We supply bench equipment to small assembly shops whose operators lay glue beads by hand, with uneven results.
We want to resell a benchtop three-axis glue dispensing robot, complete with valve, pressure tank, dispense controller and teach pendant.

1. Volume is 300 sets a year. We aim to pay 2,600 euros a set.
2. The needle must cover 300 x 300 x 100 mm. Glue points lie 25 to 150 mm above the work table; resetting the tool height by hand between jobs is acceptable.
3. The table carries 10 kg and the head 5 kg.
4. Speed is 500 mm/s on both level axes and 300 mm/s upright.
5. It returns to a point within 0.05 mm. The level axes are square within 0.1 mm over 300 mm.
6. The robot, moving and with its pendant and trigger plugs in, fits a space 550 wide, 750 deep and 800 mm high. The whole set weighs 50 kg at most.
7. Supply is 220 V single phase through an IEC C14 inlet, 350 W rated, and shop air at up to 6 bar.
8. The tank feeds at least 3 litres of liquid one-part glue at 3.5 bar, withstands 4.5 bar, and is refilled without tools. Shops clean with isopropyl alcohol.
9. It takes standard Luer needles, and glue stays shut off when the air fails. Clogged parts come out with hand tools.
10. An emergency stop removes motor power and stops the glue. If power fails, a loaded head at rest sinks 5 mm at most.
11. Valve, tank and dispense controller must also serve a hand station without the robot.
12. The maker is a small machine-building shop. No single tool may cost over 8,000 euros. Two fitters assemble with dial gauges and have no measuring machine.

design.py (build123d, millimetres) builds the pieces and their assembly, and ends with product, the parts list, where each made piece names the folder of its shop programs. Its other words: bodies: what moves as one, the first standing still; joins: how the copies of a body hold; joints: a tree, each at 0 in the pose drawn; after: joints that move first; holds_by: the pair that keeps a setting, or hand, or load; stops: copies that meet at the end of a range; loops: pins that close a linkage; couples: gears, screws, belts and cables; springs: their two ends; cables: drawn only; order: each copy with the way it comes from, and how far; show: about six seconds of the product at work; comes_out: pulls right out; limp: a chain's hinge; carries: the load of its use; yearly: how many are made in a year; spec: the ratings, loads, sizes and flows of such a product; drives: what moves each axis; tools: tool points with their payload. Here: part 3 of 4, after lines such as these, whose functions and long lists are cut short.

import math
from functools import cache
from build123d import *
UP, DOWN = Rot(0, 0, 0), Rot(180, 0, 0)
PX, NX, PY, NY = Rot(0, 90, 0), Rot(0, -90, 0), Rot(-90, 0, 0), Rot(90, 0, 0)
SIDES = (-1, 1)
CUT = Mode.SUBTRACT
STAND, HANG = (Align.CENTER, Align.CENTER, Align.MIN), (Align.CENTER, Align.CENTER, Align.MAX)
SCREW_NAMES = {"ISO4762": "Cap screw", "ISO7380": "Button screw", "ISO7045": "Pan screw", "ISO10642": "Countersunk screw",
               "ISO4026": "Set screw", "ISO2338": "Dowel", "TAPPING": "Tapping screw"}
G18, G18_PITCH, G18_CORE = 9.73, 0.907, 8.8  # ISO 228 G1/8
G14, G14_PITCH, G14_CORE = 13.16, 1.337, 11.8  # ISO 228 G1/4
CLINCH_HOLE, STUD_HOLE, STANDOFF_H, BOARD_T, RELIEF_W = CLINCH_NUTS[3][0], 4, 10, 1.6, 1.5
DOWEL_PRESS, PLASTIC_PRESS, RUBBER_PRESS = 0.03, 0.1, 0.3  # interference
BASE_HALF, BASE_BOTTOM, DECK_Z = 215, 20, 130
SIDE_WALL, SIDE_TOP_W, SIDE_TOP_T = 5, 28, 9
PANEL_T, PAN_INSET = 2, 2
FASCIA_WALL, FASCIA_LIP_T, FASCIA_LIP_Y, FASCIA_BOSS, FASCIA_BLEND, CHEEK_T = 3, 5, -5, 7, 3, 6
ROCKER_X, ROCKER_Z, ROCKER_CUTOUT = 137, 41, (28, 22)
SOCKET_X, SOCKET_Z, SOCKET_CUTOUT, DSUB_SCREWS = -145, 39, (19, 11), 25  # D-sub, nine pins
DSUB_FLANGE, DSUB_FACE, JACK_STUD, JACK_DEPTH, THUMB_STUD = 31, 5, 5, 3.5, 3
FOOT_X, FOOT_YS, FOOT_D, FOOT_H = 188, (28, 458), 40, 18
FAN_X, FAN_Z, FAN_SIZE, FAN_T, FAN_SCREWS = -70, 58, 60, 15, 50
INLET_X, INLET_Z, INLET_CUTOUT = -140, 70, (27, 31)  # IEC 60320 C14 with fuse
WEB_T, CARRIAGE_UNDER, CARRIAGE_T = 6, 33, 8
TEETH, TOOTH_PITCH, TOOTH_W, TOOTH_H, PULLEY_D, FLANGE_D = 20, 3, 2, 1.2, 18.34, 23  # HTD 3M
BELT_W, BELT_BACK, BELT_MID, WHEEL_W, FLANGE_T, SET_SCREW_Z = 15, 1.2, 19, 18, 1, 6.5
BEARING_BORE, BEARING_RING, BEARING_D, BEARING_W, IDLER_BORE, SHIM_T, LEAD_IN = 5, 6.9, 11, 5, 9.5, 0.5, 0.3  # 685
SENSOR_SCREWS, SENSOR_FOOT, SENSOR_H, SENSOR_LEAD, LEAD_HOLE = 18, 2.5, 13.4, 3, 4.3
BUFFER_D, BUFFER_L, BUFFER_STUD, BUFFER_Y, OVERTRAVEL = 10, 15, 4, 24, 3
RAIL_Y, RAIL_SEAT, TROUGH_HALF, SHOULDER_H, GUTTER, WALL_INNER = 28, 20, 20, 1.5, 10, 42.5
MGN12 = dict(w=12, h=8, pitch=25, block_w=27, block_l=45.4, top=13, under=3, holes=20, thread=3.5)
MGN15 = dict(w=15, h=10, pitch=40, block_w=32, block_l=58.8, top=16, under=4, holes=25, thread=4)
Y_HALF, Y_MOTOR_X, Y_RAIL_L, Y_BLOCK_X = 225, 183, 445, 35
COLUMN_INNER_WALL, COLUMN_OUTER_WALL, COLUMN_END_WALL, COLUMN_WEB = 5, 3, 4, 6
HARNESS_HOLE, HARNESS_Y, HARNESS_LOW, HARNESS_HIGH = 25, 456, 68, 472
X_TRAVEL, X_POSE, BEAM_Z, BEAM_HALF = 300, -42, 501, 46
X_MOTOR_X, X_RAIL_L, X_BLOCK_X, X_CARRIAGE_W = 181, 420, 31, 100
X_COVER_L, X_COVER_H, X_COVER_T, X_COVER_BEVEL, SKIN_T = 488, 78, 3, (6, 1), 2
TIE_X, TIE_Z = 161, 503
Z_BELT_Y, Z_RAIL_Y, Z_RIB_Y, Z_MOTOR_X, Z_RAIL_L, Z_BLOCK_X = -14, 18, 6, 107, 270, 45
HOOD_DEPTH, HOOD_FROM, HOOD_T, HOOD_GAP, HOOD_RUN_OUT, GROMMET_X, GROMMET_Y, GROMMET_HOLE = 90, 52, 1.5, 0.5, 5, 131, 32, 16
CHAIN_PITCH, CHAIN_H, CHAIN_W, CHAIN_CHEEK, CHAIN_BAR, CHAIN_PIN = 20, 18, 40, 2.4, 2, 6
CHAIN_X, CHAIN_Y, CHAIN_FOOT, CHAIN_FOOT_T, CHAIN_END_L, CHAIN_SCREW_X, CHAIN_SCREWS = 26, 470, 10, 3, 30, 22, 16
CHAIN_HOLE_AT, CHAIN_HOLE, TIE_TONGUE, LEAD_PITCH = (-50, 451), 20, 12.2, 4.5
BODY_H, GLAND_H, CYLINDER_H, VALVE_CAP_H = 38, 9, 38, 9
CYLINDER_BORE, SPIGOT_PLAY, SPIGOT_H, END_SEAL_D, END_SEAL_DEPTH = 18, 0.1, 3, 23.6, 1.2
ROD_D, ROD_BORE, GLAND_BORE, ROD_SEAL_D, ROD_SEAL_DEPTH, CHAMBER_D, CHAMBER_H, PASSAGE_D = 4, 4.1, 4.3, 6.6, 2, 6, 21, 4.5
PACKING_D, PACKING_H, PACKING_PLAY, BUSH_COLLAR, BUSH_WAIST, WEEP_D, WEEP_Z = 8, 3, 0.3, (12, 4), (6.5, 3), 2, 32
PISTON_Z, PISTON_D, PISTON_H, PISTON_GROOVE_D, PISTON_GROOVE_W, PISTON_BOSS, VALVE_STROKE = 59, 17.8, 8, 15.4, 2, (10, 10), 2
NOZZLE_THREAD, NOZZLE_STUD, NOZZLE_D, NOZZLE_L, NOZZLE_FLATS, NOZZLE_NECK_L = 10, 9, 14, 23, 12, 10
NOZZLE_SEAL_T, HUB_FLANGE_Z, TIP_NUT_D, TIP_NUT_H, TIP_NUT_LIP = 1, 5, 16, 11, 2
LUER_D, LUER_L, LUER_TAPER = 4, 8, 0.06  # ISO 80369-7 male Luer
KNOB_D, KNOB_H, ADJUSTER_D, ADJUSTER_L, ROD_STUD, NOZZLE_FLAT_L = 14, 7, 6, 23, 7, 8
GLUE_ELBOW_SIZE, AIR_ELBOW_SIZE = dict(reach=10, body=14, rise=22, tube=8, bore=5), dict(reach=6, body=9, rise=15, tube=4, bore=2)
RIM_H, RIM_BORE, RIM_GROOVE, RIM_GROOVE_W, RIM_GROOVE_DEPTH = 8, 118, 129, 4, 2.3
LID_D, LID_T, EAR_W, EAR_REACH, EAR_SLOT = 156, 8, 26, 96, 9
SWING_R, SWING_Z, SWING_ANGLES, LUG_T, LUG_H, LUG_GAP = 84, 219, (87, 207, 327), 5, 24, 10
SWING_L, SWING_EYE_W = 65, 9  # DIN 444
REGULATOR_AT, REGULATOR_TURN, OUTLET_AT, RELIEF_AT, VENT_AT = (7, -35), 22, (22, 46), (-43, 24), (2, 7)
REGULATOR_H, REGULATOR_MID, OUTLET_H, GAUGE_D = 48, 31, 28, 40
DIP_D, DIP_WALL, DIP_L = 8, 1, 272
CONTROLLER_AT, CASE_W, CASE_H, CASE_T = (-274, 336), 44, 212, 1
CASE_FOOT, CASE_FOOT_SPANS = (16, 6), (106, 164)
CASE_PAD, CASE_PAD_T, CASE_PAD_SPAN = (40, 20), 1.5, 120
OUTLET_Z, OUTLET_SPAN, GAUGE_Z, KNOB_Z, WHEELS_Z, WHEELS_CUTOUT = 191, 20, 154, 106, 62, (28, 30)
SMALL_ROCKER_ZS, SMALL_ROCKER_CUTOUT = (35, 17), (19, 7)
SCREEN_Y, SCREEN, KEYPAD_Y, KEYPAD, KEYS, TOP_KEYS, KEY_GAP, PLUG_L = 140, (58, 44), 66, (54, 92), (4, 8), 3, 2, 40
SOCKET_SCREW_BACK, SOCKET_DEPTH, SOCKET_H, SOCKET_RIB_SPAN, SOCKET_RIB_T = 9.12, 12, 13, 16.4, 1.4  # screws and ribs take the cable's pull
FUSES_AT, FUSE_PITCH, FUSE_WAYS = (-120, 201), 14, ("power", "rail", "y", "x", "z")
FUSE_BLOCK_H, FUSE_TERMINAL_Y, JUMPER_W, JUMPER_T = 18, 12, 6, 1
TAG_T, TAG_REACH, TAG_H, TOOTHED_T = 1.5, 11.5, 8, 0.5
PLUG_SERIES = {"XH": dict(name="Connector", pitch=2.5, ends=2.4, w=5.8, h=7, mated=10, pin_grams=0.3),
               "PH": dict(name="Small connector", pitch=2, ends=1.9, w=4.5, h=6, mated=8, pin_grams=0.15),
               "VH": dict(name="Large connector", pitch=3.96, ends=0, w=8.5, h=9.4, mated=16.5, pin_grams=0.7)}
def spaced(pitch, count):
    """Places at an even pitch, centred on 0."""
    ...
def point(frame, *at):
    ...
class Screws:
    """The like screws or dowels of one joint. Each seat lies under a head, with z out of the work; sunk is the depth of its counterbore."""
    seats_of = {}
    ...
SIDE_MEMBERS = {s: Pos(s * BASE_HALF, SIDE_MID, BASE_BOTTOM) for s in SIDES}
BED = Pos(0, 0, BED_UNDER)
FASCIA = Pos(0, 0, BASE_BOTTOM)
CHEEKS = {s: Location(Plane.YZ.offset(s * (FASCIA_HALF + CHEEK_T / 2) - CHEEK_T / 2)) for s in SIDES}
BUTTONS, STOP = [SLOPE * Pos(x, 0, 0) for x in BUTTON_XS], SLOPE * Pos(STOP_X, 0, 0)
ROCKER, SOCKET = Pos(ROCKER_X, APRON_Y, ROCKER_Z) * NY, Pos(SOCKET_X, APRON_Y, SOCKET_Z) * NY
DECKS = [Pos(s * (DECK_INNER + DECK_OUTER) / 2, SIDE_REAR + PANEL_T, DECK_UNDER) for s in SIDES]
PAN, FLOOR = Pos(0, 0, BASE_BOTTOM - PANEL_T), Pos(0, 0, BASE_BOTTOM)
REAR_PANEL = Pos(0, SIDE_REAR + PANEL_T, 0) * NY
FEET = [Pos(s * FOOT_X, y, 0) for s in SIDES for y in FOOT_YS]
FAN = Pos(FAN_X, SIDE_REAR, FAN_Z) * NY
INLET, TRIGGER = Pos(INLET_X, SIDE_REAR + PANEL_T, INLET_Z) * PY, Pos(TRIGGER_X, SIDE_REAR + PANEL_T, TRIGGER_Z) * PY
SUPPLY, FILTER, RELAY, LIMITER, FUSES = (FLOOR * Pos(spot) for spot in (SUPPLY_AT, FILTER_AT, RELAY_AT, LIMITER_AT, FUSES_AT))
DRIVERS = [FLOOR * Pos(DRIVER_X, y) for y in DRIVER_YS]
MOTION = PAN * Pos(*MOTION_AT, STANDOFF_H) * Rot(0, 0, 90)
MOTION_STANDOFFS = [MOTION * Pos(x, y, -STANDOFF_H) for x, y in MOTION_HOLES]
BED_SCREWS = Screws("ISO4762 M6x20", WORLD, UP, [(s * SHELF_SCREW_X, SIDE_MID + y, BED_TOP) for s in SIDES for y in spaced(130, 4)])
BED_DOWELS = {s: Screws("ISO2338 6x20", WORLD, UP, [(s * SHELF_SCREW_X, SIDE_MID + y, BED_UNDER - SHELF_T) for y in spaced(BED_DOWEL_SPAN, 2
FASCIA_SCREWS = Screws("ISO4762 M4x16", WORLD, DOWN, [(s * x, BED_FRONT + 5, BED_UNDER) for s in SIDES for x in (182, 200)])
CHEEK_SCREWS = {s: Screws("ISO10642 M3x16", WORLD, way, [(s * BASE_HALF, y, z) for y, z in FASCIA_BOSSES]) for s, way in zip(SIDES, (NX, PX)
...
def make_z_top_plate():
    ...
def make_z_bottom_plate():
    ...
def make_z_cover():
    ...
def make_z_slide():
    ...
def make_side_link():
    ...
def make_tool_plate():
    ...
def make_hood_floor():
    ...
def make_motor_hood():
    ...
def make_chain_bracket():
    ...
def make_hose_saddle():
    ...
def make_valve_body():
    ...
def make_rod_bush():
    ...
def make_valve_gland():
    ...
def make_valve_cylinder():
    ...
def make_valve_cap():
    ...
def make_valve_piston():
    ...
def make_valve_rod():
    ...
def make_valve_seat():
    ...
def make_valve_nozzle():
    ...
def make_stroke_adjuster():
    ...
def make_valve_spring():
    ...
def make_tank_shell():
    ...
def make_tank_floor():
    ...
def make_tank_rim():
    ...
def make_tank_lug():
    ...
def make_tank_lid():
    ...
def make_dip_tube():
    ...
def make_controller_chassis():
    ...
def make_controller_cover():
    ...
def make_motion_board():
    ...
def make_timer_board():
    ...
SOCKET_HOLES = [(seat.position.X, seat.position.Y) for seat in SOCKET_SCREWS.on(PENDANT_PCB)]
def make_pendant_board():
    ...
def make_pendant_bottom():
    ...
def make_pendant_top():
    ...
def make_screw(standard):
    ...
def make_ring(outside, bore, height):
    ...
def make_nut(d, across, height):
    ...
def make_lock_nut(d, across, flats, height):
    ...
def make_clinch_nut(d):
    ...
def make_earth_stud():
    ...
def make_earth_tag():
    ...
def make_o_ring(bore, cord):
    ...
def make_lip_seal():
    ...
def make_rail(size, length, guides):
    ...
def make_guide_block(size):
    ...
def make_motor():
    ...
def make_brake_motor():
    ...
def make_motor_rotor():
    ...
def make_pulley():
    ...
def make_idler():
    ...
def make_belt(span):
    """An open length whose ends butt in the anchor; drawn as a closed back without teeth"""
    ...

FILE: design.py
def make_home_sensor():
    with BuildPart() as part:
        pad(8, SENSOR_SCREWS + 7, 0, SENSOR_FOOT)
        pad(SENSOR_H, 8, 0, 11)
        pad(6, 8, SENSOR_FOOT, 11, CUT)  # its beam crosses 2 under the top
        clearance(Y_DRIVE.sensor, Y_DRIVE.sensor_screws)
    return part.part


def make_buffer():
    with BuildPart() as part:
        disc(BUFFER_D, 0, BUFFER_L)
        fillet(part.edges().sort_by(Axis.Z)[-1], 1.5)
        disc(3, -BUFFER_STUD, 0)
    return part.part


def make_grommet(hole, wall):
    with BuildPart() as part:
        disc(hole, 0, wall)
        disc(hole + 2, -1.5, 0)
        disc(hole + 2, wall, wall + 1.5)
        Hole(hole / 2 - 1.5)
    return part.part


def make_harness_bush():
    with BuildPart() as part:
        disc(HARNESS_HOLE + RUBBER_PRESS, 0, SIDE_WALL + COLUMN_INNER_WALL)
        disc(HARNESS_HOLE + 1.8, -1, 0)
        Hole(HARNESS_HOLE / 2 - 1)
    return part.part


def chain_cheeks(pivot, root, outer):
    """A pair of cheeks from root to a pivot: the outer pair has blind sockets, the inner pair the pins."""
    face = CHAIN_W / 2 - (0 if outer else CHAIN_CHEEK + 0.2)
    for s in SIDES:
        block(pivot, root, s * (face - CHAIN_CHEEK), s * face, -CHAIN_H / 2, CHAIN_H / 2)
        with Locations(Pos(pivot, 0, 0) * PY):
            disc(CHAIN_H, s * (face - CHAIN_CHEEK), s * face)
            if outer:
                disc(CHAIN_PIN + 0.2, 0, s * (face - 0.8), CUT)
            else:
                disc(CHAIN_PIN, s * face, s * (face + 1.6))


def make_chain_link():
    mid, inside = CHAIN_PITCH / 2, CHAIN_W / 2 - 2 * CHAIN_CHEEK - 0.2
    with BuildPart() as part:
        chain_cheeks(0, mid + 0.5, True)
        chain_cheeks(CHAIN_PITCH, mid - 0.5, False)
        for s in SIDES:
            block(mid - 0.5, mid + 0.5, s * inside, s * CHAIN_W / 2, -CHAIN_H / 2, CHAIN_H / 2)
            block(mid - 0.5, CHAIN_PITCH - 3, -inside, inside, s * (CHAIN_H / 2 - CHAIN_BAR), s * CHAIN_H / 2)
            block(3, mid, 0.2 - inside, inside - 0.2, s * (CHAIN_H / 2 - CHAIN_BAR), s * CHAIN_H / 2)
    return part.part


def make_chain_end(outer):
    half = CHAIN_W / 2 - (0 if outer else CHAIN_CHEEK + 0.2)
    with BuildPart() as part:
        chain_cheeks(0, -CHAIN_END_L, outer)
        block(-CHAIN_END_L, -12, -half, half, -CHAIN_FOOT, CHAIN_FOOT_T - CHAIN_FOOT)
        block(-14, -12, *spaced(TIE_TONGUE, 2), -CHAIN_FOOT, -2.5)  # the tongue that the leads are tied to
        block(-14, -5, *spaced(TIE_TONGUE, 2), -5, -2.5)
        clearance(CHAIN_START, CHAIN_END_SCREWS[0])
    return part.part


def tie_round(loop, x, width):
    with BuildSketch(Plane.YZ.offset(x)) as sketch:
        outline(loop)
        offset(amount=1)
        outline(loop, CUT)
    extrude(sketch.sketch, width / 2, both=True)


def make_relief_tie():
    with BuildPart() as part:
        tie_round(both_sides([(TIE_TONGUE / 2, -5), (TIE_TONGUE / 2, 1.3), (1, 2.6)]), -9, 2.5)
    return part.part


def make_cable_tie():
    edge, at = X_COVER_H / 2, TIE_Z - BEAM_Z
    loop = [(edge, 0), (edge, X_COVER_T), (at + 3, X_COVER_T + 9), (at - 3, X_COVER_T + 9), (-edge, X_COVER_T), (-edge, 0)]
    with BuildPart() as part:
        tie_round(loop, 0, 4)
    return part.part


def make_foot():
    with BuildPart() as part:
        Cone(FOOT_D / 2 - 2, FOOT_D / 2, FOOT_H, align=STAND)
        fillet(part.edges().sort_by(Axis.Z)[0], 3)
        clearance(FEET[0], FOOT_SCREWS)
    return part.part


def make_controller_foot():
    with BuildPart() as part:
        disc(CASE_FOOT[0], 0, -CASE_FOOT[1])
        fillet(part.edges().sort_by(Axis.Z)[0], 1.5)
    return part.part


def make_controller_pad():
    with BuildPart() as part:
        pad(*CASE_PAD, 0, -CASE_PAD_T)
    return part.part


def make_push_button():
    with BuildPart() as part:
        turned([(0, -28), (7, -28), (7, -18), (9.5, -18), (9.5, 0), (11, 0), (11, 0.8), (9.5, 2), (7.5, 2), (7.5, 1.2), (7, 1.2), (7, 2.2), (0, 2.2)])
    return part.part


def make_stop_button():
    with BuildPart() as part:
        turned([(0, -34), (9, -34), (9, -16), (11, -16), (11, 0), (0, 0)])
        turned([(0, 0), (19, 0), (19, 1), (13, 1.5), (12, 10), (0, 10)])
        disc(10.1, -5, 10, CUT)
    return part.part


def make_stop_mushroom():
    with BuildPart() as part:
        disc(28, 14, 26)
        fillet(part.edges().sort_by(Axis.Z)[-1], 3)
        disc(18, 10, 14)
        disc(10, 0, 10)
    return part.part


def snap_body(cutout, depth, panel, bezel):
    """A snap-in panel part: a bezel, a body through the cut-out, and a spring barb at each side behind the panel."""
    w, h = cutout
    with BuildSketch() as sketch:
        RectangleRounded(w - 0.5, h - 0.5, 0.5)
    extrude(sketch.sketch, -depth)
    pad(w + bezel, h + bezel, 0, 2)
    for s in SIDES:
        block(s * (w / 2 - 1), s * (w / 2 + 0.7), -h / 8, h / 8, -panel - 2, -panel)


def make_rocker(cutout, depth, panel):
    with BuildPart() as part:
        snap_body(cutout, depth, panel, 3)
        pad(cutout[0] - 5, cutout[1] - 3, -1, 2, CUT)
    return part.part


def make_rocker_paddle(cutout):
    half = (cutout[0] - 5) / 2
    with BuildPart() as part:
        with BuildSketch(Plane.XZ):
            outline([(-half, -1), (half, -1), (half, 5.5), (0, 3), (-half, 2.5)])
        extrude(amount=(cutout[1] - 3) / 2, both=True)
    return part.part


def make_small_rocker():
    with BuildPart() as part:
        snap_body(SMALL_ROCKER_CUTOUT, 16, CASE_T, 1.5)
        add(make_rocker_paddle(SMALL_ROCKER_CUTOUT))
    return part.part


def make_inlet(panel):
    with BuildPart() as part:
        snap_body(INLET_CUTOUT, 24, panel, 4)
        block(-11.5, 11.5, -4, 12, -15, 2, CUT)
        block(-10, 10, -13, -7, 2, 3)
        with Locations((-7, 2), (7, 2), (0, 6)):
            pad(2, 4, -15, -2)
    return part.part


def make_thumbwheels():
    with BuildPart() as part:
        snap_body(WHEELS_CUTOUT, 30, CASE_T, 3)
        with GridLocations(0, 7.5, 1, 4):
            pad(6, 5, 1, 2, CUT)
        with GridLocations(18, 7.5, 2, 4):
            pad(4, 4, 2, 4)
    return part.part


def d_shell(z0, z1, mode=Mode.ADD):
    with BuildSketch(Plane.XY.offset(z0)) as sketch:
        outline(both_sides([(7.3, -4), (8.7, 4)]))
        fillet(sketch.vertices(), 2)
    extrude(sketch.sketch, z1 - z0, mode=mode)


def make_panel_dsub():
    with BuildPart() as part:
        pad(DSUB_FLANGE, 12.5, 0, 1)
        d_shell(-10, 10)
        with GridLocations(DSUB_SCREWS, 0, 2, 1):
            Hole(3.1 / 2)
    return part.part


def jack_head(height):
    with BuildSketch(mode=Mode.PRIVATE) as sketch:
        RegularPolygon(4.8 / 2, 6, major_radius=False)
    add(extrude(sketch.sketch, height, mode=Mode.PRIVATE))
    disc(3, height - JACK_DEPTH, height, CUT)


def make_jack_post():
    with BuildPart() as part:
        jack_head(DSUB_FACE - 1)
        disc(3, -JACK_STUD, 0)
    return part.part


def make_board_dsub():
    with BuildPart() as part:
        pad(DSUB_FLANGE, SOCKET_H, -SOCKET_DEPTH, 0)
        d_shell(0, 10)
        with GridLocations(DSUB_SCREWS, 0, 2, 1):
            jack_head(DSUB_FACE)
        tapped(PENDANT_SOCKET, SOCKET_SCREWS)
    return part.part


def make_pendant_plug():
    with BuildPart() as part:
        with BuildSketch():
            RectangleRounded(32, 15, 2)
        extrude(amount=12)
        for z, w, h, r in ((12, 20, 15, 2), (28, 14, 12, 4)):
            with BuildSketch(Plane.XY.offset(z)):
                RectangleRounded(w, h, r)
        loft()
        with Locations((0, 0, 28)):
            Cone(5, 3.8, PLUG_L - 28, align=STAND)
        with GridLocations(DSUB_SCREWS, 0, 2, 1):  # thumb screws
            disc(3, -THUMB_STUD, 0)
            disc(4, 12, 20)
            disc(6, 20, 31)
        d_shell(0, 5, CUT)
    return part.part


def make_trigger_socket():
    with BuildPart() as part:
        disc(12, -12, 8)
        disc(15, 0, 2)
        disc(9.2, 2, 8, CUT)
    return part.part


def make_trigger_plug():
    with BuildPart() as part:
        turned([(0, 2), (4.5, 2), (4.5, 9), (6, 9), (6, 3), (7.5, 3), (7.5, 15), (5.5, 15), (5.5, 26), (3.5, 32), (0, 32)])
    return part.part


def make_fan():
    with BuildPart() as part:
        with BuildSketch():
            RectangleRounded(FAN_SIZE, FAN_SIZE, 4)
            Circle(FAN_SIZE / 2 - 1.5, mode=CUT)
            Circle(13)
        extrude(amount=FAN_T)
        with Locations(UP, Rot(0, 0, 90)):
            pad(FAN_SIZE, 3, 0, 2)
        with PolarLocations(19.5, 7):
            with Locations(Pos(0, 0, 8.5) * Rot(40, 0, 0)):
                Box(15, 12, 1)
        clearance(FAN, FAN_FIXING)
    return part.part


def make_supply():
    with BuildPart() as part:
        pad(115, 215, 0, 30)
        block(-56, 56, -107.5, -92, 6, 30, CUT)
        block(-45, 45, -106, -94, 6, 20)  # terminal strip
        with Locations((15, 60)):
            disc(56, 29, 30, CUT)
        with Locations(*SUPPLY_HOLES):
            disc(4, 0, 5, CUT)
    return part.part


def make_stepper_driver():
    with BuildPart() as part:
        pad(75.5, 118, 0, 3)
        pad(75.5, 102, 3, 34)
        with GridLocations(8, 0, 7, 1):
            pad(3, 70, 33, 34, CUT)
        with Locations((-42.5, -25), (-42.5, 22)):  # plugs: signals; supply and motor
            pad(10, 34, 6, 21)
        clearance(DRIVERS[0], DRIVER_SCREWS)
    return part.part


def make_mains_filter():
    with BuildPart() as part:
        pad(64, 16, 0, 2)
        pad(43, 35, 0, 29)
        clearance(FILTER, FILTER_SCREWS)
    return part.part


def make_stop_relay():
    with BuildPart() as part:
        pad(16, 68, 0, 2)
        pad(33, 50, 0, 36)
        clearance(RELAY, RELAY_SCREWS)
    return part.part


def make_inrush_limiter():
    with BuildPart() as part:
        pad(16, 60, 0, 2)
        pad(26, 38, 0, 25)
        clearance(LIMITER, LIMITER_SCREWS)
    return part.part


def make_fuse_block():
    switched = spaced(FUSE_PITCH, len(FUSE_WAYS))[1:]
    with BuildPart() as part:
        pad(92, 16, 0, 2)
        pad(len(FUSE_WAYS) * FUSE_PITCH, 34, 0, FUSE_BLOCK_H)
        with GridLocations(FUSE_PITCH, 0, len(FUSE_WAYS), 1):  # its fuses and its jumper bar are drawn as part of it
            pad(4, 11, FUSE_BLOCK_H, 27)
        with Locations(((switched[0] + switched[-1]) / 2, FUSE_TERMINAL_Y, FUSE_BLOCK_H)):  # the bar joins the inputs of the ways behind the stop relay
            pad(switched[-1] - switched[0] + JUMPER_W, JUMPER_W, 0, JUMPER_T)
        clearance(FUSES, FUSE_SCREWS)
    return part.part


def make_header(series, poles):
    size = PLUG_SERIES[series]
    length = size["pitch"] * poles + size["ends"]
    with BuildPart() as part:
        pad(length, size["w"], 0, size["h"])
        pad(length - 1.6, size["w"] - 1.8, size["h"], size["mated"])
    return part.part


def make_elbow(thread, stud, reach, body, rise, tube, bore):
    """A push-in elbow: its stud runs along -x, its tube leaves along +z."""
    with BuildPart() as part:
        with Locations(PX):
            disc(thread, -stud, 0)
            disc(body - 1, 0, reach)
        with Locations((reach, 0)):
            disc(body, -body / 2, rise - 2)
            disc(body + 1, rise / 2, rise - 2)
            disc(body - 2, rise - 2, rise)
            disc(tube, rise - 6, rise, CUT)
            disc(bore + 0.5, -bore / 2 - 0.5, rise, CUT)
        with Locations(PX):
            disc(bore, -stud, reach, CUT)
    return part.part


def make_needle():
    with BuildPart() as part:
        turned([(0.4, -26), (0.65, -26), (0.65, -13), (2, -13), (3, -5), (3, HUB_FLANGE_Z), (3.9, HUB_FLANGE_Z), (3.9, 6.5),
                ((LUER_D + LUER_TAPER * 6.5) / 2, 6.5), (LUER_D / 2, 0), (1.8, -3), (0.4, -8)])
    return part.part


def make_tip_nut():
    with BuildPart() as part:
        disc(TIP_NUT_D, -TIP_NUT_LIP, TIP_NUT_H)
        chamfer(part.edges().filter_by(GeomType.CIRCLE), 1)
        with PolarLocations(TIP_NUT_D / 2 + 0.5, 12):
            Hole(1)
        Hole(6.3 / 2)
        disc(NOZZLE_THREAD, 0, TIP_NUT_H, CUT)
    return part.part


def make_swing_bolt():
    with BuildPart() as part:
        disc(8, 0, SWING_L)
        with Locations(PY):
            disc(18, -SWING_EYE_W / 2, SWING_EYE_W / 2)
            disc(8.2, -LUG_GAP, LUG_GAP, CUT)
    return part.part


def make_eye_nut():
    with BuildPart() as part:
        with Locations(Pos(0, 0, 24) * PX):
            Torus(13, 3.5)
        Cone(10, 8, 12, align=STAND)
        disc(8, 0, 11, CUT)
    return part.part


def make_tank_regulator():
    with BuildPart() as part:
        disc(G14, -LID_T, 0)
        hexagon(17, 0, 11)
        pad(32, 32, 11, REGULATOR_H)
        with Locations(Pos(0, 0, REGULATOR_MID) * NX):
            disc(30, 16, 26)
            disc(27, 26, 62)
            with Locations((0, 0, 62)):
                Cone(13.5, 11, 4, align=STAND)
            with PolarLocations(14, 12):
                disc(3, 36, 66, CUT)
        disc(6, -LID_T, REGULATOR_H, CUT)
        disc(G14, REGULATOR_H - 9, REGULATOR_H, CUT)
        with Locations(Pos(0, 0, REGULATOR_MID) * NY):
            disc(G18, 8, 16, CUT)
            disc(2, 0, 8, CUT)
    return part.part


def make_gauge(stem, stem_l, depth):
    with BuildPart() as part:
        disc(GAUGE_D, 0, depth)
        fillet(part.edges().filter_by(GeomType.CIRCLE), 1.5)
        disc(GAUGE_D - 6, depth - 2, depth, CUT)
        disc(stem, -stem_l, 0)
    return part.part


def make_gauge_dial():
    with BuildPart() as part:
        disc(GAUGE_D - 6, -2, -1)
        with PolarLocations(14, 11, -45, 297):
            pad(3, 0.6, -1.3, -1, CUT)
        with Locations(Rot(0, 0, 125)):
            block(-5, 12, -0.6, 0.6, -1, -0.4)
        disc(4, -1, -0.2)
    return part.part


def make_ball_valve():
    with BuildPart() as part:
        disc(G14, -8, 0)
        hexagon(17, 0, 19)
        turned([(0, 19), (7, 19), (7, 25), (5, 26), (5, 29), (6.5, 30), (6.5, 35), (5, 37), (0, 37)])
        with Locations(Pos(0, 0, 9) * PY):
            disc(6, 0, 13)
            disc(8, 13, 14.5)  # the screw head that keeps the handle on its stem
        disc(6, -8, 37, CUT)
    return part.part


def make_ball_valve_handle():
    with BuildPart() as part:
        with BuildSketch(Plane.XZ.offset(-13)):
            with Locations((20, 9)):
                SlotOverall(52, 10)
            with Locations((0, 9)):
                Circle(3, mode=CUT)
        extrude(amount=4)
    return part.part


def make_tank_outlet():
    with BuildPart() as part:
        disc(G14, -LID_T, 0)
        hexagon(17, 0, 12)
        disc(15, 12, OUTLET_H)
        Hole(DIP_D / 2)
    return part.part


def make_relief_valve():
    with BuildPart() as part:
        disc(G14, -LID_T, 0)
        hexagon(17, 0, 8)
        disc(14, 8, 34)
        disc(5, 34, 42)
        disc(6, -LID_T, 8, CUT)
    return part.part


def make_relief_knob():
    with BuildPart() as part:
        turned([(2.5, 34), (7.5, 34), (7.5, 40), (3, 47), (0, 47), (0, 42), (2.5, 42)])
    return part.part


def make_vent_plug():
    with BuildPart() as part:
        disc(G14, -LID_T, 0)
        hexagon(15, 0, 7)
        disc(11, 7, 12)
    return part.part


def make_bulkhead():
    with BuildPart() as part:
        disc(12, -16, 0)
        hexagon(14, 0, 4)
        disc(10, 4, 10)
        Hole(4 / 2)
    return part.part


def make_panel_regulator():
    with BuildPart() as part:
        pad(28, 28, -34, -CASE_T)
        disc(22, -CASE_T, 7)
        disc(20, 7, 24)
        with PolarLocations(10.5, 10):
            disc(3, 10, 24, CUT)
    return part.part


def make_solenoid_valve():
    with BuildPart() as part:
        pad(44, 27, 0, 18)
        block(22, 46, -11, 11, 0, 20)
        with Locations(*SOLENOID_HOLES):
            disc(3, 0, 7, CUT)
    return part.part


def make_transformer():
    with BuildPart() as part:
        pad(42, 35, 0, 20)
        pad(26, 28, 20, 28)
        with Locations(*TRANSFORMER_HOLES):
            disc(3, 0, 7, CUT)
    return part.part


def make_display():
    with BuildPart() as part:
        pad(SCREEN[0] + 10, SCREEN[1] + 6, -4, 0)
        pad(SCREEN[0] - 0.6, SCREEN[1] - 0.6, 0, 2)
    return part.part


def make_keypad():
    wide, high = (size / count for size, count in zip(KEYPAD, KEYS))
    *rows, top = spaced(high, KEYS[1])
    with BuildPart() as part:
        pad(*KEYPAD, 0, 0.6)
        with BuildSketch(Plane.XY.offset(0.6)):
            with Locations(*[(x, y) for x in spaced(wide, KEYS[0]) for y in rows], *[(x, top) for x in spaced((KEYPAD[0] - wide) / (TOP_KEYS - 1), TOP_KEYS)]):
                RectangleRounded(wide - KEY_GAP, high - KEY_GAP, 1.5)
        extrude(amount=1)
    return part.part


def at(places, piece):
    return [place * piece for place in places]


def connectors(*kind):
    return at([place for _, own, place in HEADERS if own == kind], make_header(*kind))

def screws(standard):
    return at(Screws.seats_of[standard], make_screw(standard))


if __name__ == "__main__":
    assembly = Compound(children=[
        BED * make_bed(),  # Bed-1
        SIDE_MEMBERS[-1] * make_left_side_member(),  # Left side member-1
        SIDE_MEMBERS[1] * make_right_side_member(),  # Right side member-1
        FASCIA * make_fascia(),  # Fascia-1
        CHEEKS[-1] * make_left_cheek(),  # Left cheek-1
        CHEEKS[1] * make_right_cheek(),  # Right cheek-1
        *at(DECKS, make_deck_sheet()),  # Deck sheet
        PAN * make_pan(),  # Pan-1
        REAR_PANEL * make_rear_panel(),  # Rear panel-1
        *at(FEET, make_foot()),  # Foot
        *at(BUTTONS, make_push_button()),  # Push button
        *at([button * Pos(0, 0, -FASCIA_WALL) * DOWN for button in BUTTONS], make_nut(19, 22, 3)),  # Panel nut M19
        STOP * make_stop_button(),  # Stop button-1
        STOP * make_stop_mushroom(),  # Stop mushroom-1
        *at([STOP * Pos(0, 0, -FASCIA_WALL) * DOWN, CASE_REGULATOR], make_nut(22, 26, 4)),  # Panel nut M22
        ROCKER * make_rocker(ROCKER_CUTOUT, 24, FASCIA_WALL),  # Mains switch-1
        ROCKER * make_rocker_paddle(ROCKER_CUTOUT),  # Mains rocker-1
        SOCKET * make_panel_dsub(),  # Pendant socket-1
        *at(JACK_POSTS, make_jack_post()),  # Jack post
        FAN * make_fan(),  # Fan-1
        INLET * make_inlet(PANEL_T),  # Mains inlet-1
        *at([TRIGGER, CASE_TRIGGER], make_trigger_socket()),  # Trigger socket
        *at([TRIGGER, CASE_TRIGGER], make_trigger_plug()),  # Trigger plug
        *at(M12_NUTS, make_nut(12, 14, 3)),  # Panel nut M12
        SUPPLY * make_supply(),  # Power supply-1
        *at(DRIVERS, make_stepper_driver()),  # Stepper driver
        FILTER * make_mains_filter(),  # Mains filter-1
        RELAY * make_stop_relay(),  # Stop relay-1
        LIMITER * make_inrush_limiter(),  # Inrush limiter-1
        FUSES * make_fuse_block(),  # Fuse block-1
        MOTION * make_motion_board(),  # Motion board-1
        *at(MOTION_STANDOFFS + TIMER_STANDOFFS, make_ring(CLINCH_HOLE, 3, STANDOFF_H)),  # Standoff
        *connectors("XH", 2),  # Connector 2P
        *connectors("XH", 3),  # Connector 3P
        *connectors("XH", 4),  # Connector 4P
        *connectors("XH", 8),  # Connector 8P
        *connectors("PH", 2),  # Small connector 2P
        *connectors("PH", 3),  # Small connector 3P
        *connectors("PH", 4),  # Small connector 4P
        *connectors("VH", 2),  # Large connector 2P
        *at([place for _, place, _ in EARTH_STUDS], make_earth_stud()),  # Earth stud
        *at(EARTH_TAGS, make_earth_tag()),  # Earth tag
        *at([tag * Pos(0, 0, TAG_T) for tag in EARTH_TAGS], make_ring(8, 4.3, TOOTHED_T)),  # Toothed washer
        *at([tag * Pos(0, 0, TAG_T + TOOTHED_T) for tag in EARTH_TAGS[:-1]], make_nut(4, 7, 3.2)),  # Earth nut
        *at([Y_DRIVE.motor, X_DRIVE.motor], make_motor()),  # Stepper motor
        *at([Y_DRIVE.motor, X_DRIVE.motor], make_motor_rotor()),  # Stepper rotor
        Z_DRIVE.motor * make_brake_motor(),  # Brake motor-1
        Z_DRIVE.motor * make_motor_rotor(),  # Brake rotor-1
        *at([d.motor for d in DRIVES], make_pulley()),  # Pulley
        *at([d.idler for d in DRIVES], make_idler()),  # Idler
        *at([p for d in DRIVES for p in d.bearings], make_ring(BEARING_RING, BEARING_BORE, BEARING_W)),  # Bearing inner ring
        *at([p for d in DRIVES for p in d.bearings], make_ring(BEARING_D, BEARING_RING + 0.2, BEARING_W)),  # Bearing outer ring
        *at([p for d in DRIVES for p in d.shims], make_ring(BEARING_RING, BEARING_BORE + 0.1, SHIM_T)),  # Shim
        *at([d.bearings[0] * Pos(0, 0, BEARING_W) for d in DRIVES], make_ring(BEARING_RING, BEARING_BORE + 0.1, WHEEL_W - 2 * BEARING_W)),  # Bearing spacer
        *at([d.yoke for d in DRIVES], make_idler_yoke()),  # Idler yoke
        *at([d.yoke for d in DRIVES], make_idler_pin()),  # Idler pin
        *at([d.anchor for d in DRIVES], make_belt_anchor()),  # Belt anchor
        *at([p for d in DRIVES for p in d.caps], make_belt_cap()),  # Belt cap
        *at([d.flag for d in DRIVES], make_home_flag()),  # Home flag
        *at([d.sensor for d in DRIVES], make_home_sensor()),  # Home sensor
        *at([d.sleeve for d in DRIVES], make_ring(LEAD_HOLE + RUBBER_PRESS, 3.2, WEB_T)),  # Lead sleeve
        *at([p for d in DRIVES for p in d.buffers], make_buffer()),  # Buffer
        *at(Y_GUIDES.blocks + X_GUIDES.blocks, make_guide_block(MGN12)),  # Guide block
        Y_AXIS * make_y_channel(),  # Y channel-1
        *at(Y_GUIDES.rails, make_rail(MGN12, Y_RAIL_L, Y_GUIDES)),  # Y rail
        Y_DRIVE.belt * make_belt(Y_DRIVE.span),  # Y belt-1
        *at(Y_ENDS, make_y_end_block()),  # Y end block
        *at(Y_END_PLATES, make_y_end_plate()),  # Y end plate
        Y_COVER * make_y_cover(),  # Y cover-1
        Y_CARRIAGE * make_y_carriage(),  # Y carriage-1
        *at(RISERS, make_table_riser()),  # Table riser
        TABLE * make_table(),  # Table-1
        COLUMNS[-1] * make_left_column(),  # Left column-1
        COLUMNS[1] * make_right_column(),  # Right column-1
        *at(COLUMN_CAPS, make_column_cap()),  # Column cap
        X_AXIS * make_beam(),  # Beam-1
        *at(X_GUIDES.rails, make_rail(MGN12, X_RAIL_L, X_GUIDES)),  # X rail
        X_DRIVE.belt * make_belt(X_DRIVE.span),  # X belt-1
        X_CARRIAGE * make_x_carriage(),  # X carriage-1
        X_COVER * make_x_cover(),  # X cover-1
        BEAM_LID * make_beam_lid(),  # Beam lid-1
        *at(TIES, make_cable_tie()),  # Cable tie
        Z_AXIS * make_z_body(),  # Z body-1
        *at(Z_GUIDES.rails, make_rail(MGN15, Z_RAIL_L, Z_GUIDES)),  # Z rail
        *at(Z_GUIDES.blocks, make_guide_block(MGN15)),  # Z guide block
        Z_DRIVE.belt * make_belt(Z_DRIVE.span),  # Z belt-1
        Z_TOP * make_z_top_plate(),  # Z top plate-1
        Z_BOTTOM * make_z_bottom_plate(),  # Z bottom plate-1
        Z_COVER * make_z_cover(),  # Z cover-1
        Z_SLIDE * make_z_slide(),  # Z slide-1
        *at(LINKS, make_side_link()),  # Side link
        TOOL_PLATE * make_tool_plate(),  # Tool plate-1
        HOOD_FLOOR * make_hood_floor(),  # Hood floor-1
        HOOD_FLOOR * make_motor_hood(),  # Motor hood-1
        GROMMET * make_grommet(GROMMET_HOLE, HOOD_T),  # Grommet-1
        Pos(*CHAIN_HOLE_AT, BEAM_Z + WALL_INNER) * make_grommet(CHAIN_HOLE, BEAM_HALF - WALL_INNER),  # Beam grommet-1
        *at([Pos(BASE_HALF - SIDE_WALL, HARNESS_Y, HARNESS_LOW) * PX, Pos(BASE_HALF, HARNESS_Y, HARNESS_HIGH) * PX], make_harness_bush()),  # Harness bush
        *at([CHAIN_START, CHAIN_END], make_relief_tie()),  # Relief tie
        *at(HOOD_NUTS + CASE_NUTS + DECK_NUTS, make_clinch_nut(3)),  # Clinch nut
        *at(PAN_NUTS, make_clinch_nut(4)),  # Pan nut
        *at([FAN * Pos(x, y, FAN_T) for x, y in FAN_HOLES], make_lock_nut(4, 7, 3.2, 5)),  # Fan nut
        SADDLE * make_hose_saddle(),  # Hose saddle-1
        BRACKET * make_chain_bracket(),  # Chain bracket-1
        CHAIN_START * make_chain_end(False),  # Chain fixed end-1
        *at(CHAIN_LINKS, make_chain_link()),  # Chain link
        CHAIN_END * make_chain_end(True),  # Chain moving end-1
        VALVE * make_valve_body(),  # Valve body-1
        GLAND * make_valve_gland(),  # Valve gland-1
        CYLINDER * make_valve_cylinder(),  # Valve cylinder-1
        VALVE_CAP * make_valve_cap(),  # Valve cap-1
        PISTON * make_valve_piston(),  # Valve piston-1
        PISTON * make_valve_rod(),  # Valve rod-1
        PISTON * Pos(0, 0, PISTON_H) * make_valve_spring(),  # Valve spring-1
        PISTON * Pos(0, 0, PISTON_H / 2) * make_o_ring(15, 1.5),  # Piston seal-1
        VALVE * Pos(0, 0, CHAMBER_H) * make_lip_seal(),  # Lip seal-1
        GLAND * make_rod_bush(),  # Rod bush-1
        GLAND * Pos(0, 0, BUSH_COLLAR[1] + ROD_SEAL_DEPTH / 2) * make_o_ring(ROD_D, 1.5),  # Rod seal-1
        *at([CYLINDER * Pos(0, 0, z) for z in (END_SEAL_DEPTH / 2, CYLINDER_H - END_SEAL_DEPTH / 2)], make_o_ring(20, 1.5)),  # Cylinder seal
        ADJUSTER * make_stroke_adjuster(),  # Stroke adjuster-1
        VALVE_CAP * DOWN * make_nut(ADJUSTER_D, 10, 4),  # Sealing nut-1
        NOZZLE * make_valve_nozzle(),  # Valve nozzle-1
        VALVE * Pos(0, 0, SEAT_Z) * make_valve_seat(),  # Valve seat-1
        NOZZLE * make_ring(NOZZLE_D, NOZZLE_THREAD + 0.2, NOZZLE_SEAL_T),  # Nozzle seal-1
        NEEDLE * Pos(0, 0, HUB_FLANGE_Z) * make_tip_nut(),  # Tip nut-1
        NEEDLE * make_needle(),  # Needle-1
        GLUE_ELBOW * make_elbow(G18, 4.5, **GLUE_ELBOW_SIZE),  # Glue elbow-1
        *at(AIR_ELBOWS, make_elbow(5, 3.5, **AIR_ELBOW_SIZE)),  # Air elbow
        TANK * make_tank_shell(),  # Tank shell-1
        TANK * make_tank_floor(),  # Tank floor-1
        RIM * make_tank_rim(),  # Tank rim-1
        *at(LUGS, make_tank_lug()),  # Tank lug
        LID * Pos(0, 0, -RIM_GROOVE_DEPTH / 2) * make_o_ring(RIM_GROOVE - 3, 3),  # Lid seal-1
        LID * make_tank_lid(),  # Tank lid-1
        *at(SWINGS, make_swing_bolt()),  # Swing bolt
        *at([swing * Pos(0, LUG_GAP / 2 + LUG_T, 0) * PY for swing in SWINGS], make_lock_nut(8, 13, 6.8, 9.2)),  # Pivot nut
        *at(EYE_NUTS, make_eye_nut()),  # Eye nut
        TANK_REGULATOR * make_tank_regulator(),  # Tank regulator-1
        TANK_REGULATOR * Pos(-18, 0, REGULATOR_MID) * NX * make_ring(36, 30, 5),  # Regulator ring-1
        TANK_REGULATOR * Pos(0, -20, REGULATOR_MID) * NY * make_gauge(G18, 10, 22),  # Tank gauge-1
        TANK_REGULATOR * Pos(0, -42, REGULATOR_MID) * NY * make_gauge_dial(),  # Tank gauge dial-1
        TANK_REGULATOR * Pos(0, 0, REGULATOR_H) * make_ball_valve(),  # Air cock-1
        TANK_REGULATOR * Pos(0, 0, REGULATOR_H) * make_ball_valve_handle(),  # Air cock handle-1
        OUTLET * make_tank_outlet(),  # Tank outlet-1
        OUTLET * Pos(0, 0, 8 - DIP_L) * make_dip_tube(),  # Dip tube-1
        LID_TOP * Pos(RELIEF_AT) * make_relief_valve(),  # Relief valve-1
        LID_TOP * Pos(RELIEF_AT) * make_relief_knob(),  # Relief knob-1
        LID_TOP * Pos(VENT_AT) * make_vent_plug(),  # Vent plug-1
        CASE * make_controller_chassis(),  # Controller chassis-1
        CASE * make_controller_cover(),  # Controller cover-1
        *at(CASE_FEET, make_controller_foot()),  # Controller foot
        *at(CASE_PADS, make_controller_pad()),  # Controller pad
        *at(BULKHEADS, make_bulkhead()),  # Bulkhead fitting
        CASE_GAUGE * make_gauge(12, 14, 10),  # Controller gauge-1
        CASE_GAUGE * Pos(0, 0, 10) * make_gauge_dial(),  # Controller gauge dial-1
        CASE_REGULATOR * make_panel_regulator(),  # Controller regulator-1
        WHEELS * make_thumbwheels(),  # Thumbwheel switch-1
        SMALL_ROCKERS[0] * make_small_rocker(),  # Mode switch-1
        SMALL_ROCKERS[1] * make_small_rocker(),  # Controller switch-1
        CASE_INLET * make_inlet(CASE_T),  # Controller inlet-1
        SOLENOID * make_solenoid_valve(),  # Solenoid valve-1
        TRANSFORMER * make_transformer(),  # Controller supply-1
        TIMER * make_timer_board(),  # Timer board-1
        PENDANT * make_pendant_bottom(),  # Pendant bottom-1
        PENDANT * make_pendant_top(),  # Pendant top-1
        PENDANT_PCB * make_pendant_board(),  # Pendant board-1
        PENDANT_SOCKET * make_board_dsub(),  # Board socket-1
        DISPLAY * make_display(),  # Display-1
        KEYS_AT * make_keypad(),  # Keypad-1
        *at(PLUGS, make_pendant_plug()),  # Pendant plug
        *screws("ISO10642 M3x8"),  # Countersunk screw M3x8
        *screws("ISO10642 M3x12"),  # Countersunk screw M3x12
        *screws("ISO10642 M3x16"),  # Countersunk screw M3x16
        *screws("ISO2338 3x8"),  # Dowel 3x8
        *screws("ISO2338 3x10"),  # Dowel 3x10
        *screws("ISO2338 4x10"),  # Dowel 4x10
        *screws("ISO2338 4x16"),  # Dowel 4x16
        *screws("ISO2338 6x20"),  # Dowel 6x20
        *screws("ISO4026 M4x5"),  # Set screw M4x5
        *screws("ISO4762 M3x6"),  # Cap screw M3x6
        *screws("ISO4762 M3x8"),  # Cap screw M3x8
        *screws("ISO4762 M3x10"),  # Cap screw M3x10
        *screws("ISO4762 M3x30"),  # Cap screw M3x30

        *screws("ISO4762 M3x60"),  # Cap screw M3x60
        *screws("ISO4762 M4x12"),  # Cap screw M4x12
        *screws("ISO4762 M4x16"),  # Cap screw M4x16
        *screws("ISO4762 M5x10"),  # Cap screw M5x10
        *screws("ISO4762 M5x16"),  # Cap screw M5x16
        *screws("ISO4762 M6x16"),  # Cap screw M6x16
        *screws("ISO4762 M6x20"),  # Cap screw M6x20
        *screws("ISO4762 M8x30"),  # Cap screw M8x30
        *screws("ISO7045 M3x6"),  # Pan screw M3x6
        *screws("ISO7045 M3x8"),  # Pan screw M3x8
        *screws("ISO7045 M3x10"),  # Pan screw M3x10
        *screws("ISO7045 M4x5"),  # Pan screw M4x5
        *screws("ISO7045 M4x10"),  # Pan screw M4x10
        *screws("ISO7045 M4x25"),  # Pan screw M4x25
        *screws("ISO7380 M3x6"),  # Button screw M3x6
        *screws("ISO7380 M3x8"),  # Button screw M3x8
        *screws("ISO7380 M3x10"),  # Button screw M3x10
        *screws("ISO7380 M4x6"),  # Button screw M4x6
        *screws("ISO7380 M4x8"),  # Button screw M4x8
        *screws("ISO7380 M4x16"),  # Button screw M4x16
        *screws("ISO7380 M5x20"),  # Button screw M5x20
        *screws("TAPPING 2.9x13"),  # Tapping screw 2.9x13
    ])


def made(material, finish, *names, **more):
    return {name: {"folder": name.lower().replace(" ", "_"), "material": material, "finish": finish, **more} for name in names}


def bought(what, finish, material, grams, *threads, **more):
    return {"bought": what, "finish": finish, "material": material, "grams": grams, **({"threads": list(threads)} if threads else {}), **more}


def male(d, pitch, start, end):
    """A thread between two points, or between two heights on the z axis."""
    start, end = ([0, 0, p] if isinstance(p, (int, float)) else list(p) for p in (start, end))
    return {"male": True, "d": d, "pitch": pitch, "from": start, "to": end}


def female(d, pitch, start, end):
    return {**male(d, pitch, start, end), "male": False}


def connector_name(series, poles):
    return f"{PLUG_SERIES[series]['name']} {poles}P"


def block_threads(size):
    return [female(3, 0.5, (x, y, size["top"]), (x, y, size["top"] - size["thread"])) for x in spaced(size["holes"], 2) for y in spaced(size["holes"], 2)]


WHITE, SILVER, GOLD, ORANGE, RED = "#dfe8ec paint", "#d5dde1 anodised aluminium", "#f0b810 anodised aluminium", "#ee8a1c plastic", "#d81e28 plastic"
STEPPER, GUIDE_12, GUIDE_15 = "stepper motor NEMA 23, 57 x 56, 1.8 degrees, 1.2 N m, 3 A", "linear guide MGN12H", "linear guide MGN15H"
BRAKE_STEPPER = STEPPER + ", with a spring-applied power-off brake of 1.5 N m, 24 V 5 W"
CHAIN, STOP_UNIT, MAINS_UNIT = "cable chain 14 x 30, R50", "emergency stop button 22 mm, 1 NC, 24 V 3 A", "rocker switch KCD4, two poles, 250 V 16 A"
PIECES = {
    **made("aluminium 6063-T6", SILVER, "Left side member", "Right side member", "Y channel", "Y cover", "Left column", "Right column", "Beam", "X cover", "Z body"),
    **made("aluminium 6063-T6", WHITE, "Fascia"),
    **made("aluminium 6061-T6", "aluminium", "Bed", "Idler yoke", "Belt anchor"),
    **made("aluminium 6061-T6", SILVER, "Y end block", "Y carriage", "Table riser", "Table", "X carriage", "Z top plate", "Z bottom plate", "Z slide",
           "Side link", "Tool plate", "Hood floor", "Hose saddle"),
    **made("aluminium 5052-H32", SILVER, "Left cheek", "Right cheek", "Y end plate", "Column cap", "Beam lid", "Z cover", "Motor hood"),
    **made("steel DC01", "#bfced5 paint", "Deck sheet"),
    **made("steel DC01", WHITE, "Pan", "Rear panel"),
    **made("steel DC01", "black paint", "Controller chassis", "Controller cover", "Chain bracket"),
    **made("stainless steel 304", "stainless steel", "Belt cap", "Home flag", "Tank shell", "Tank floor", "Tank rim", "Tank lug", "Tank lid",
           "Dip tube", "Valve spring"),
    **made("stainless steel 303", "stainless steel", "Idler pin", "Valve body", "Valve rod", "Valve nozzle", "Stroke adjuster"),
    **made("aluminium 6061-T6", GOLD, "Valve gland", "Valve cylinder", "Valve cap"),
    **made("brass C360", "brass", "Valve piston"),
    **made("phosphor bronze", "bronze", "Rod bush"),
    **made("acetal (POM)", "white plastic", "Valve seat"),
    **made("FR4", "green plastic", "Motion board", "Timer board", "Pendant board"),
    **made("ABS", ORANGE, "Pendant bottom"),
    **made("ABS", "#2b3033 plastic", "Pendant top"),
    **{f"{SCREW_NAMES[standard.split()[0]]} {standard.split()[1]}": {"bought": standard, "finish": "steel" if "ISO2338" in standard else "zinc steel"}
       for standard in Screws.seats_of},
    "Standoff": {"bought": "STANDOFF M3x10"}, "Clinch nut": {"bought": "CLINCH M3"}, "Earth stud": {"bought": "STUD M4x12"}, "Earth nut": {"bought": "ISO4032 M4"},
    "Pivot nut": {"bought": "ISO7040 M8"}, "Fan nut": {"bought": "ISO10511 M4"}, "Pan nut": {"bought": "CLINCH M4"},
    "Bearing inner ring": {"bought": "BEARING 685"}, "Bearing outer ring": {"bought": "BEARING 685"},
    **{name: {"bought": f"ORING {size}", "material": "rubber FKM"} for name, size in
       (("Piston seal", "15x1.5"), ("Rod seal", "4x1.5"), ("Cylinder seal", "20x1.5"), ("Lid seal", "126x3"))},
    "Shim": bought("shim ring 5 x 7 x 0.5", "steel", "spring steel", 0.07),
    "Bearing spacer": bought("spacer sleeve 5 x 7 x 8", "steel", "free-cutting steel 11SMnPb30", 1),
    "Foot": bought("rubber foot 40 x 18 with steel washer", "grey rubber", "rubber NR", 26),
    "Controller foot": {"bought": "FOOT 16x6", "finish": "black rubber"},
    "Controller pad": bought("self-adhesive non-slip rubber pad 40 x 20 x 1.5", "black rubber", "rubber NR", 1.5),
    "Push button": bought("metal push button 19 mm, 1 NO, 24 V 2 A", "chrome", "stainless steel 304", 22, male(19, 1, 0, -18)),
    **{f"Panel nut M{d}": bought(f"panel nut M{d} x 1", "nickel", "brass C360", grams, female(d, 1, 0, high)) for d, high, grams in ((12, 3, 1.5), (19, 3, 3.5), (22, 4, 7))},
    "Stop button": bought(STOP_UNIT, "#e8d820 plastic", "PA6", 28, male(22, 1, 0, -16)),
    "Stop mushroom": bought(STOP_UNIT, RED, "PA6", 8),
    "Mains switch": bought(MAINS_UNIT, "black plastic", "PA6 V0", 12),
    "Mains rocker": bought(MAINS_UNIT, RED, "PC V0", 2),
    "Pendant socket": bought("D-sub socket, 9 pins, panel type", "nickel", "steel DC01", 8),
    "Board socket": bought("D-sub socket, 9 pins, right angle, with M3 inserts for the board", "nickel", "PBT-GF30", 10,
                           *[female(3, 0.5, (x, -SOCKET_H / 2, -SOCKET_SCREW_BACK), (x, 5.4 - SOCKET_H / 2, -SOCKET_SCREW_BACK)) for x in spaced(DSUB_SCREWS, 2)],
                           *[female(3, 0.5, (x, 0, DSUB_FACE), (x, 0, DSUB_FACE - JACK_DEPTH)) for x in spaced(DSUB_SCREWS, 2)]),
    "Jack post": bought("D-sub jack post M3", "nickel", "brass C360", 0.8, male(3, 0.5, 0, -JACK_STUD), female(3, 0.5, DSUB_FACE - 1, DSUB_FACE - 1 - JACK_DEPTH)),
    "Pendant plug": bought("moulded D-sub cable plug, 9 pins, with thumb screws", ORANGE, "PVC", 22,
                           *[male(3, 0.5, (x, 0, 0), (x, 0, -THUMB_STUD)) for x in spaced(DSUB_SCREWS, 2)]),  # its screws are drawn as part of it
    "Fan": bought("fan 60 x 15, 24 V 2 W", "black plastic", "PBT-GF30", 35),
    "Mains inlet": bought("IEC C14 inlet with fuse 250 V T3.15 A, snap-in, 2 mm panel", "black plastic", "PA6 V0", 18),
    "Controller inlet": bought("IEC C14 inlet with fuse 250 V 0.25 A, snap-in, 1 mm panel", "black plastic", "PA6 V0", 18),
    "Trigger socket": bought("panel socket GX12, 3 pins", "nickel", "zinc", 7, male(12, 1, 0, -12), male(12, 1, 2, 8)),
    "Trigger plug": bought("cable plug GX12, 3 pins", "nickel", "zinc", 12, female(12, 1, 3, 9)),  # its coupling nut is drawn as part of it
    "Power supply": bought("enclosed power supply LRS-350-24, 220 V to 24 V 14.6 A 350 W", "aluminium", "aluminium 5052-H32", 760,
                           *[female(4, 0.7, (x, y, 0), (x, y, 5)) for x, y in SUPPLY_HOLES]),
    "Stepper driver": bought("stepper driver DM542, 24 V 4.2 A peak, with plugs", "black paint", "aluminium 6063-T6", 280),
    "Mains filter": bought("mains filter 250 V 6 A", "tin", "steel DC01", 70),
    "Stop relay": bought("power relay T92, coil 24 V, two NO contacts of 20 A at 28 V DC", "black plastic", "PBT-GF30 V0", 86),
    "Inrush limiter": bought("inrush limiter, NTC 1 ohm 20 A, in a vented housing with terminals", "black plastic", "PBT-GF30 V0", 30),
    "Fuse block": bought("blade fuse block 32 V with return bus, five ways with separate inputs: 2 x 2 A, 3 x 5 A, and a 30 A jumper bar over four inputs", "black plastic", "PA6 V0", 70),
    **{connector_name(series, n): bought(f"keyed connector JST {series}, {n} pins, header with plug", "white plastic", "PA6", PLUG_SERIES[series]["pin_grams"] * n)
       for _, (series, n), _ in HEADERS},
    "Earth tag": bought("earth ring terminal M4", "tin", "copper", 1.5),
    "Stepper motor": bought(STEPPER, "black paint", "electrical steel M400-50A", 500),
    "Stepper rotor": bought(STEPPER, "steel", "steel C45", 200),
    "Brake motor": bought(BRAKE_STEPPER, "black paint", "electrical steel M400-50A", 880),
    "Brake rotor": bought(BRAKE_STEPPER, "steel", "steel C45", 220),
    "Idler": bought("toothed idler pulley HTD 3M, 20 teeth, 15 wide, for two 685 bearings", "aluminium", "aluminium 6061-T6", 8),
    "Pulley": bought("timing pulley HTD 3M, 20 teeth, 15 wide, bore 8", "aluminium", "aluminium 6061-T6", 14,
                     female(4, 0.7, (9, 0, SET_SCREW_Z), (3.5, 0, SET_SCREW_Z)), female(4, 0.7, (0, 9, SET_SCREW_Z), (0, 3.5, SET_SCREW_Z))),
    **{f"{axis} belt": bought(f"open timing belt HTD 3M, 15 wide, {2 * d.span + TEETH * TOOTH_PITCH} long, glass cord", "black rubber", "rubber CR", round(d.span / 12))
       for axis, d in zip("YXZ", DRIVES)},
    "Home sensor": bought("slotted optical sensor, 6 mm gap, NPN, 24 V 15 mA", "black plastic", "PBT-GF30", 4),
    "Buffer": bought("polyurethane buffer 10 x 15, 95 Shore A, on an M3 stud", "black rubber", "TPU", 2, male(3, 0.5, 0, -BUFFER_STUD)),
    "Y rail": bought(GUIDE_12, "steel", "bearing steel 100Cr6", 0.65 * Y_RAIL_L),
    "X rail": bought(GUIDE_12, "steel", "bearing steel 100Cr6", 0.65 * X_RAIL_L),
    "Guide block": bought(GUIDE_12, "steel", "bearing steel 100Cr6", 54, *block_threads(MGN12)),
    "Z rail": bought(GUIDE_15, "steel", "bearing steel 100Cr6", 1.06 * Z_RAIL_L),
    "Z guide block": bought(GUIDE_15, "steel", "bearing steel 100Cr6", 92, *block_threads(MGN15)),
    "Lead sleeve": bought("rubber cable sleeve 3 x 6", "black rubber", "rubber CR", 0.05),
    "Toothed washer": bought("toothed lock washer DIN 6798 A4.3", "zinc steel", "spring steel", 0.15),
    "Grommet": bought("rubber grommet for a 16 mm hole", "black rubber", "rubber EPDM", 1),
    "Beam grommet": bought("rubber grommet for a 20 mm hole", "black rubber", "rubber EPDM", 1.2),
    "Harness bush": bought("rubber cable bush for a 25 mm hole", "black rubber", "rubber EPDM", 1.3),
    "Relief tie": bought("cable tie 2.5 x 100", "black plastic", "PA6", 0.2, flexible=True),
    "Chain link": bought(CHAIN, "#2c2e30 plastic", "PA6-GF30", 5),
    "Chain fixed end": bought(CHAIN, "#2c2e30 plastic", "PA6-GF30", 7),
    "Chain moving end": bought(CHAIN, "#2c2e30 plastic", "PA6-GF30", 7),
    "Cable tie": bought("cable tie 4 x 200", "white plastic", "PA6", 1, flexible=True),
    "Sealing nut": bought("sealing lock nut M6 with bonded seal", "stainless steel", "stainless steel 304", 2, female(ADJUSTER_D, 1, 0, 4)),
    "Lip seal": bought("spring-energised lip seal 4 x 8 x 3", "white plastic", "PTFE", 0.2),
    "Nozzle seal": bought("sealing ring DIN 7603 A 10 x 14 x 1", "white plastic", "PTFE", 0.16),
    "Tip nut": bought("needle retaining nut M10 x 1, fluted", "stainless steel", "stainless steel 303", 12, female(NOZZLE_THREAD, 1, TIP_NUT_H, 0)),
    "Needle": bought("dispensing needle 18 G x 13, Luer hub", "#2aa070 plastic", "PP", 0.4),
    "Glue elbow": bought("push-in swivel elbow G1/8 for 8 mm hose", "#2a5fd8 plastic", "PP", 14, male(G18, G18_PITCH, (0, 0, 0), (-4.5, 0, 0))),
    "Air elbow": bought("push-in swivel elbow M5 for 4 mm tube", "black plastic", "PBT-GF30", 5, male(5, 0.8, (0, 0, 0), (-3.5, 0, 0))),
    "Swing bolt": bought("eye bolt DIN 444 M8 x 65", "stainless steel", "stainless steel 304", 36, male(8, 1.25, SWING_L, SWING_L - 22)),
    "Eye nut": bought("eye nut M8", "stainless steel", "stainless steel 304", 45, female(8, 1.25, 0, 11)),
    "Tank regulator": bought("air regulator G1/4, 0 to 4 bar", "black plastic", "zinc", 210, male(G14, G14_PITCH, 0, -LID_T),
                             female(G14, G14_PITCH, REGULATOR_H, REGULATOR_H - 9), female(G18, G18_PITCH, (0, -16, REGULATOR_MID), (0, -8, REGULATOR_MID))),
    "Regulator ring": bought("air regulator G1/4, 0 to 4 bar", "#e8401c plastic", "PA6", 2),
    "Tank gauge": bought("pressure gauge 40 mm, G1/8, 0 to 10 bar", "black plastic", "brass C360", 50, male(G18, G18_PITCH, -2, -10)),
    "Tank gauge dial": bought("pressure gauge 40 mm, G1/8, 0 to 10 bar", "white plastic", "ABS", 2),
    "Controller gauge": bought("panel pressure gauge 40 mm, 0 to 7 bar", "chrome", "brass C360", 50, male(12, 1, 0, -14)),
    "Controller gauge dial": bought("panel pressure gauge 40 mm, 0 to 7 bar", "white plastic", "ABS", 2),
    "Air cock": bought("ball cock G1/4 with quick plug", "brass", "brass CW617N", 60, male(G14, G14_PITCH, 0, -8)),
    "Air cock handle": bought("ball cock G1/4 with quick plug", RED, "PA6", 5),
    "Tank outlet": bought("tank union G1/4, with a ferrule for 8 mm tube at each end", "stainless steel", "stainless steel 316", 40, male(G14, G14_PITCH, 0, -LID_T)),
    "Relief valve": bought("relief valve G1/4, 4.5 bar", "brass", "brass CW617N", 45, male(G14, G14_PITCH, 0, -LID_T)),
    "Relief knob": bought("relief valve G1/4, 4.5 bar", RED, "PA6", 2),
    "Vent plug": bought("bleed plug G1/4", "brass", "brass CW617N", 22, male(G14, G14_PITCH, 0, -LID_T)),
    "Bulkhead fitting": bought("push-in bulkhead union M12 for 4 mm tube", "nickel", "brass C360", 16, male(12, 1, 0, -16)),
    "Controller regulator": bought("panel air regulator, 0 to 7 bar", "black plastic", "zinc", 120, male(22, 1, -CASE_T, 7)),
    "Thumbwheel switch": bought("push-wheel switch, four BCD digits with diodes, snap-in", "black plastic", "ABS", 24),
    "Mode switch": bought("slim rocker switch, green, 24 V 3 A", "#18a078 plastic", "PA6 V0", 3),
    "Controller switch": bought("slim rocker switch, red, 250 V 3 A", RED, "PA6 V0", 3),
    "Solenoid valve": bought("solenoid valve 5/2, 24 V 2.5 W, 4 mm push-in ports", "aluminium", "aluminium A380", 110,
                             *[female(3, 0.5, (x, y, 0), (x, y, 7)) for x, y in SOLENOID_HOLES]),
    "Display": bought("LCD module 128 x 64, serial, 5 V 30 mA", "#6f7c7c plastic", "glass", 28),
    "Keypad": bought("self-adhesive membrane keypad, 31 keys in a matrix of 4 x 8", "#b4cfdf plastic", "PET", 6),
    "Controller supply": bought("potted power supply, 220 V to 24 V regulated, 5 W", "black plastic", "PBT-GF30 V0", 160,
                                *[female(3, 0.5, (x, y, 0), (x, y, 7)) for x, y in TRANSFORMER_HOLES]),
}
for name, threads in {
    "Valve body": [female(NOZZLE_THREAD, 1, 0, STUD_TOP + 1.5)],
    "Valve nozzle": [male(NOZZLE_THREAD, 1, RELIEF_W, NOZZLE_STUD), male(NOZZLE_THREAD, 1, -NOZZLE_L - RELIEF_W, -NOZZLE_L - NOZZLE_NECK_L)],
    "Valve piston": [female(3, 0.5, 0, ROD_STUD + 1)], "Valve rod": [male(3, 0.5, RELIEF_W, ROD_STUD)],
    "Valve cap": [female(ADJUSTER_D, 1, 0, VALVE_CAP_H + SPIGOT_H)], "Stroke adjuster": [male(ADJUSTER_D, 1, 0, ADJUSTER_L - RELIEF_W)],
}.items():
    PIECES[name]["threads"] = threads

# Order of assembly. Set screws, the valve rod and all screws on moving pieces get threadlocker; pipe threads get sealant.
ABOVE, BELOW, LEFT, RIGHT, FRONT, BEHIND = (0, 0, 1), (0, 0, -1), (-1, 0, 0), (1, 0, 0), (0, -1, 0), (0, 1, 0)


def along(frame, way=ABOVE):
    return tuple(round(v, 6) for v in point(frame, *way) - frame.position)


def named(piece, *numbers):
    return [f"{piece}-{n}" for n in numbers]


def put(copies, way=ABOVE, travel=60):
    return [{"put": [copies] if isinstance(copies, str) else copies, "from": way, "travel": travel}]


def laid(copy, how):
    return [{"put": [copy], "in_place": how}]


def drive_in(*groups):
    return [step for g in groups for step in put(g.copies, along(g.seats[0]), g.length + g.sunk + 2)]


def aside(name, steps, way=ABOVE, travel=120):
    return [{"group": name, "steps": steps}] + put("@" + name, way, travel)


def copies_in(steps):
    return [copy for step in steps for copy in (copies_in(step["steps"]) if "group" in step else step["put"]) if not copy.startswith("@")]


def headers_of(board):
    return [f"{connector_name(*kind)}-{sum(own == kind for _, own, _ in HEADERS[:k + 1])}" for k, (owner, kind, _) in enumerate(HEADERS) if owner == board]


def rail_steps(guides, rails):
    return put(rails, along(guides.rails[0])) + drive_in(guides.rail_screws)


def block_steps(guides, blocks, travel):
    return [step for first, end in enumerate((LEFT, RIGHT)) for step in put(blocks[first::2], along(guides.rails[0], end), travel)]


MOTORS = [["Stepper motor-1", "Stepper rotor-1"], ["Stepper motor-2", "Stepper rotor-2"], ["Brake motor-1", "Brake rotor-1"]]


def clamp_steps(k):
    d = DRIVES[k - 1]
    return put(f"Belt anchor-{k}", along(d.frame)) + put(named("Belt cap", 2 * k - 1, 2 * k), along(d.frame, BEHIND)) + drive_in(d.cap_screws)
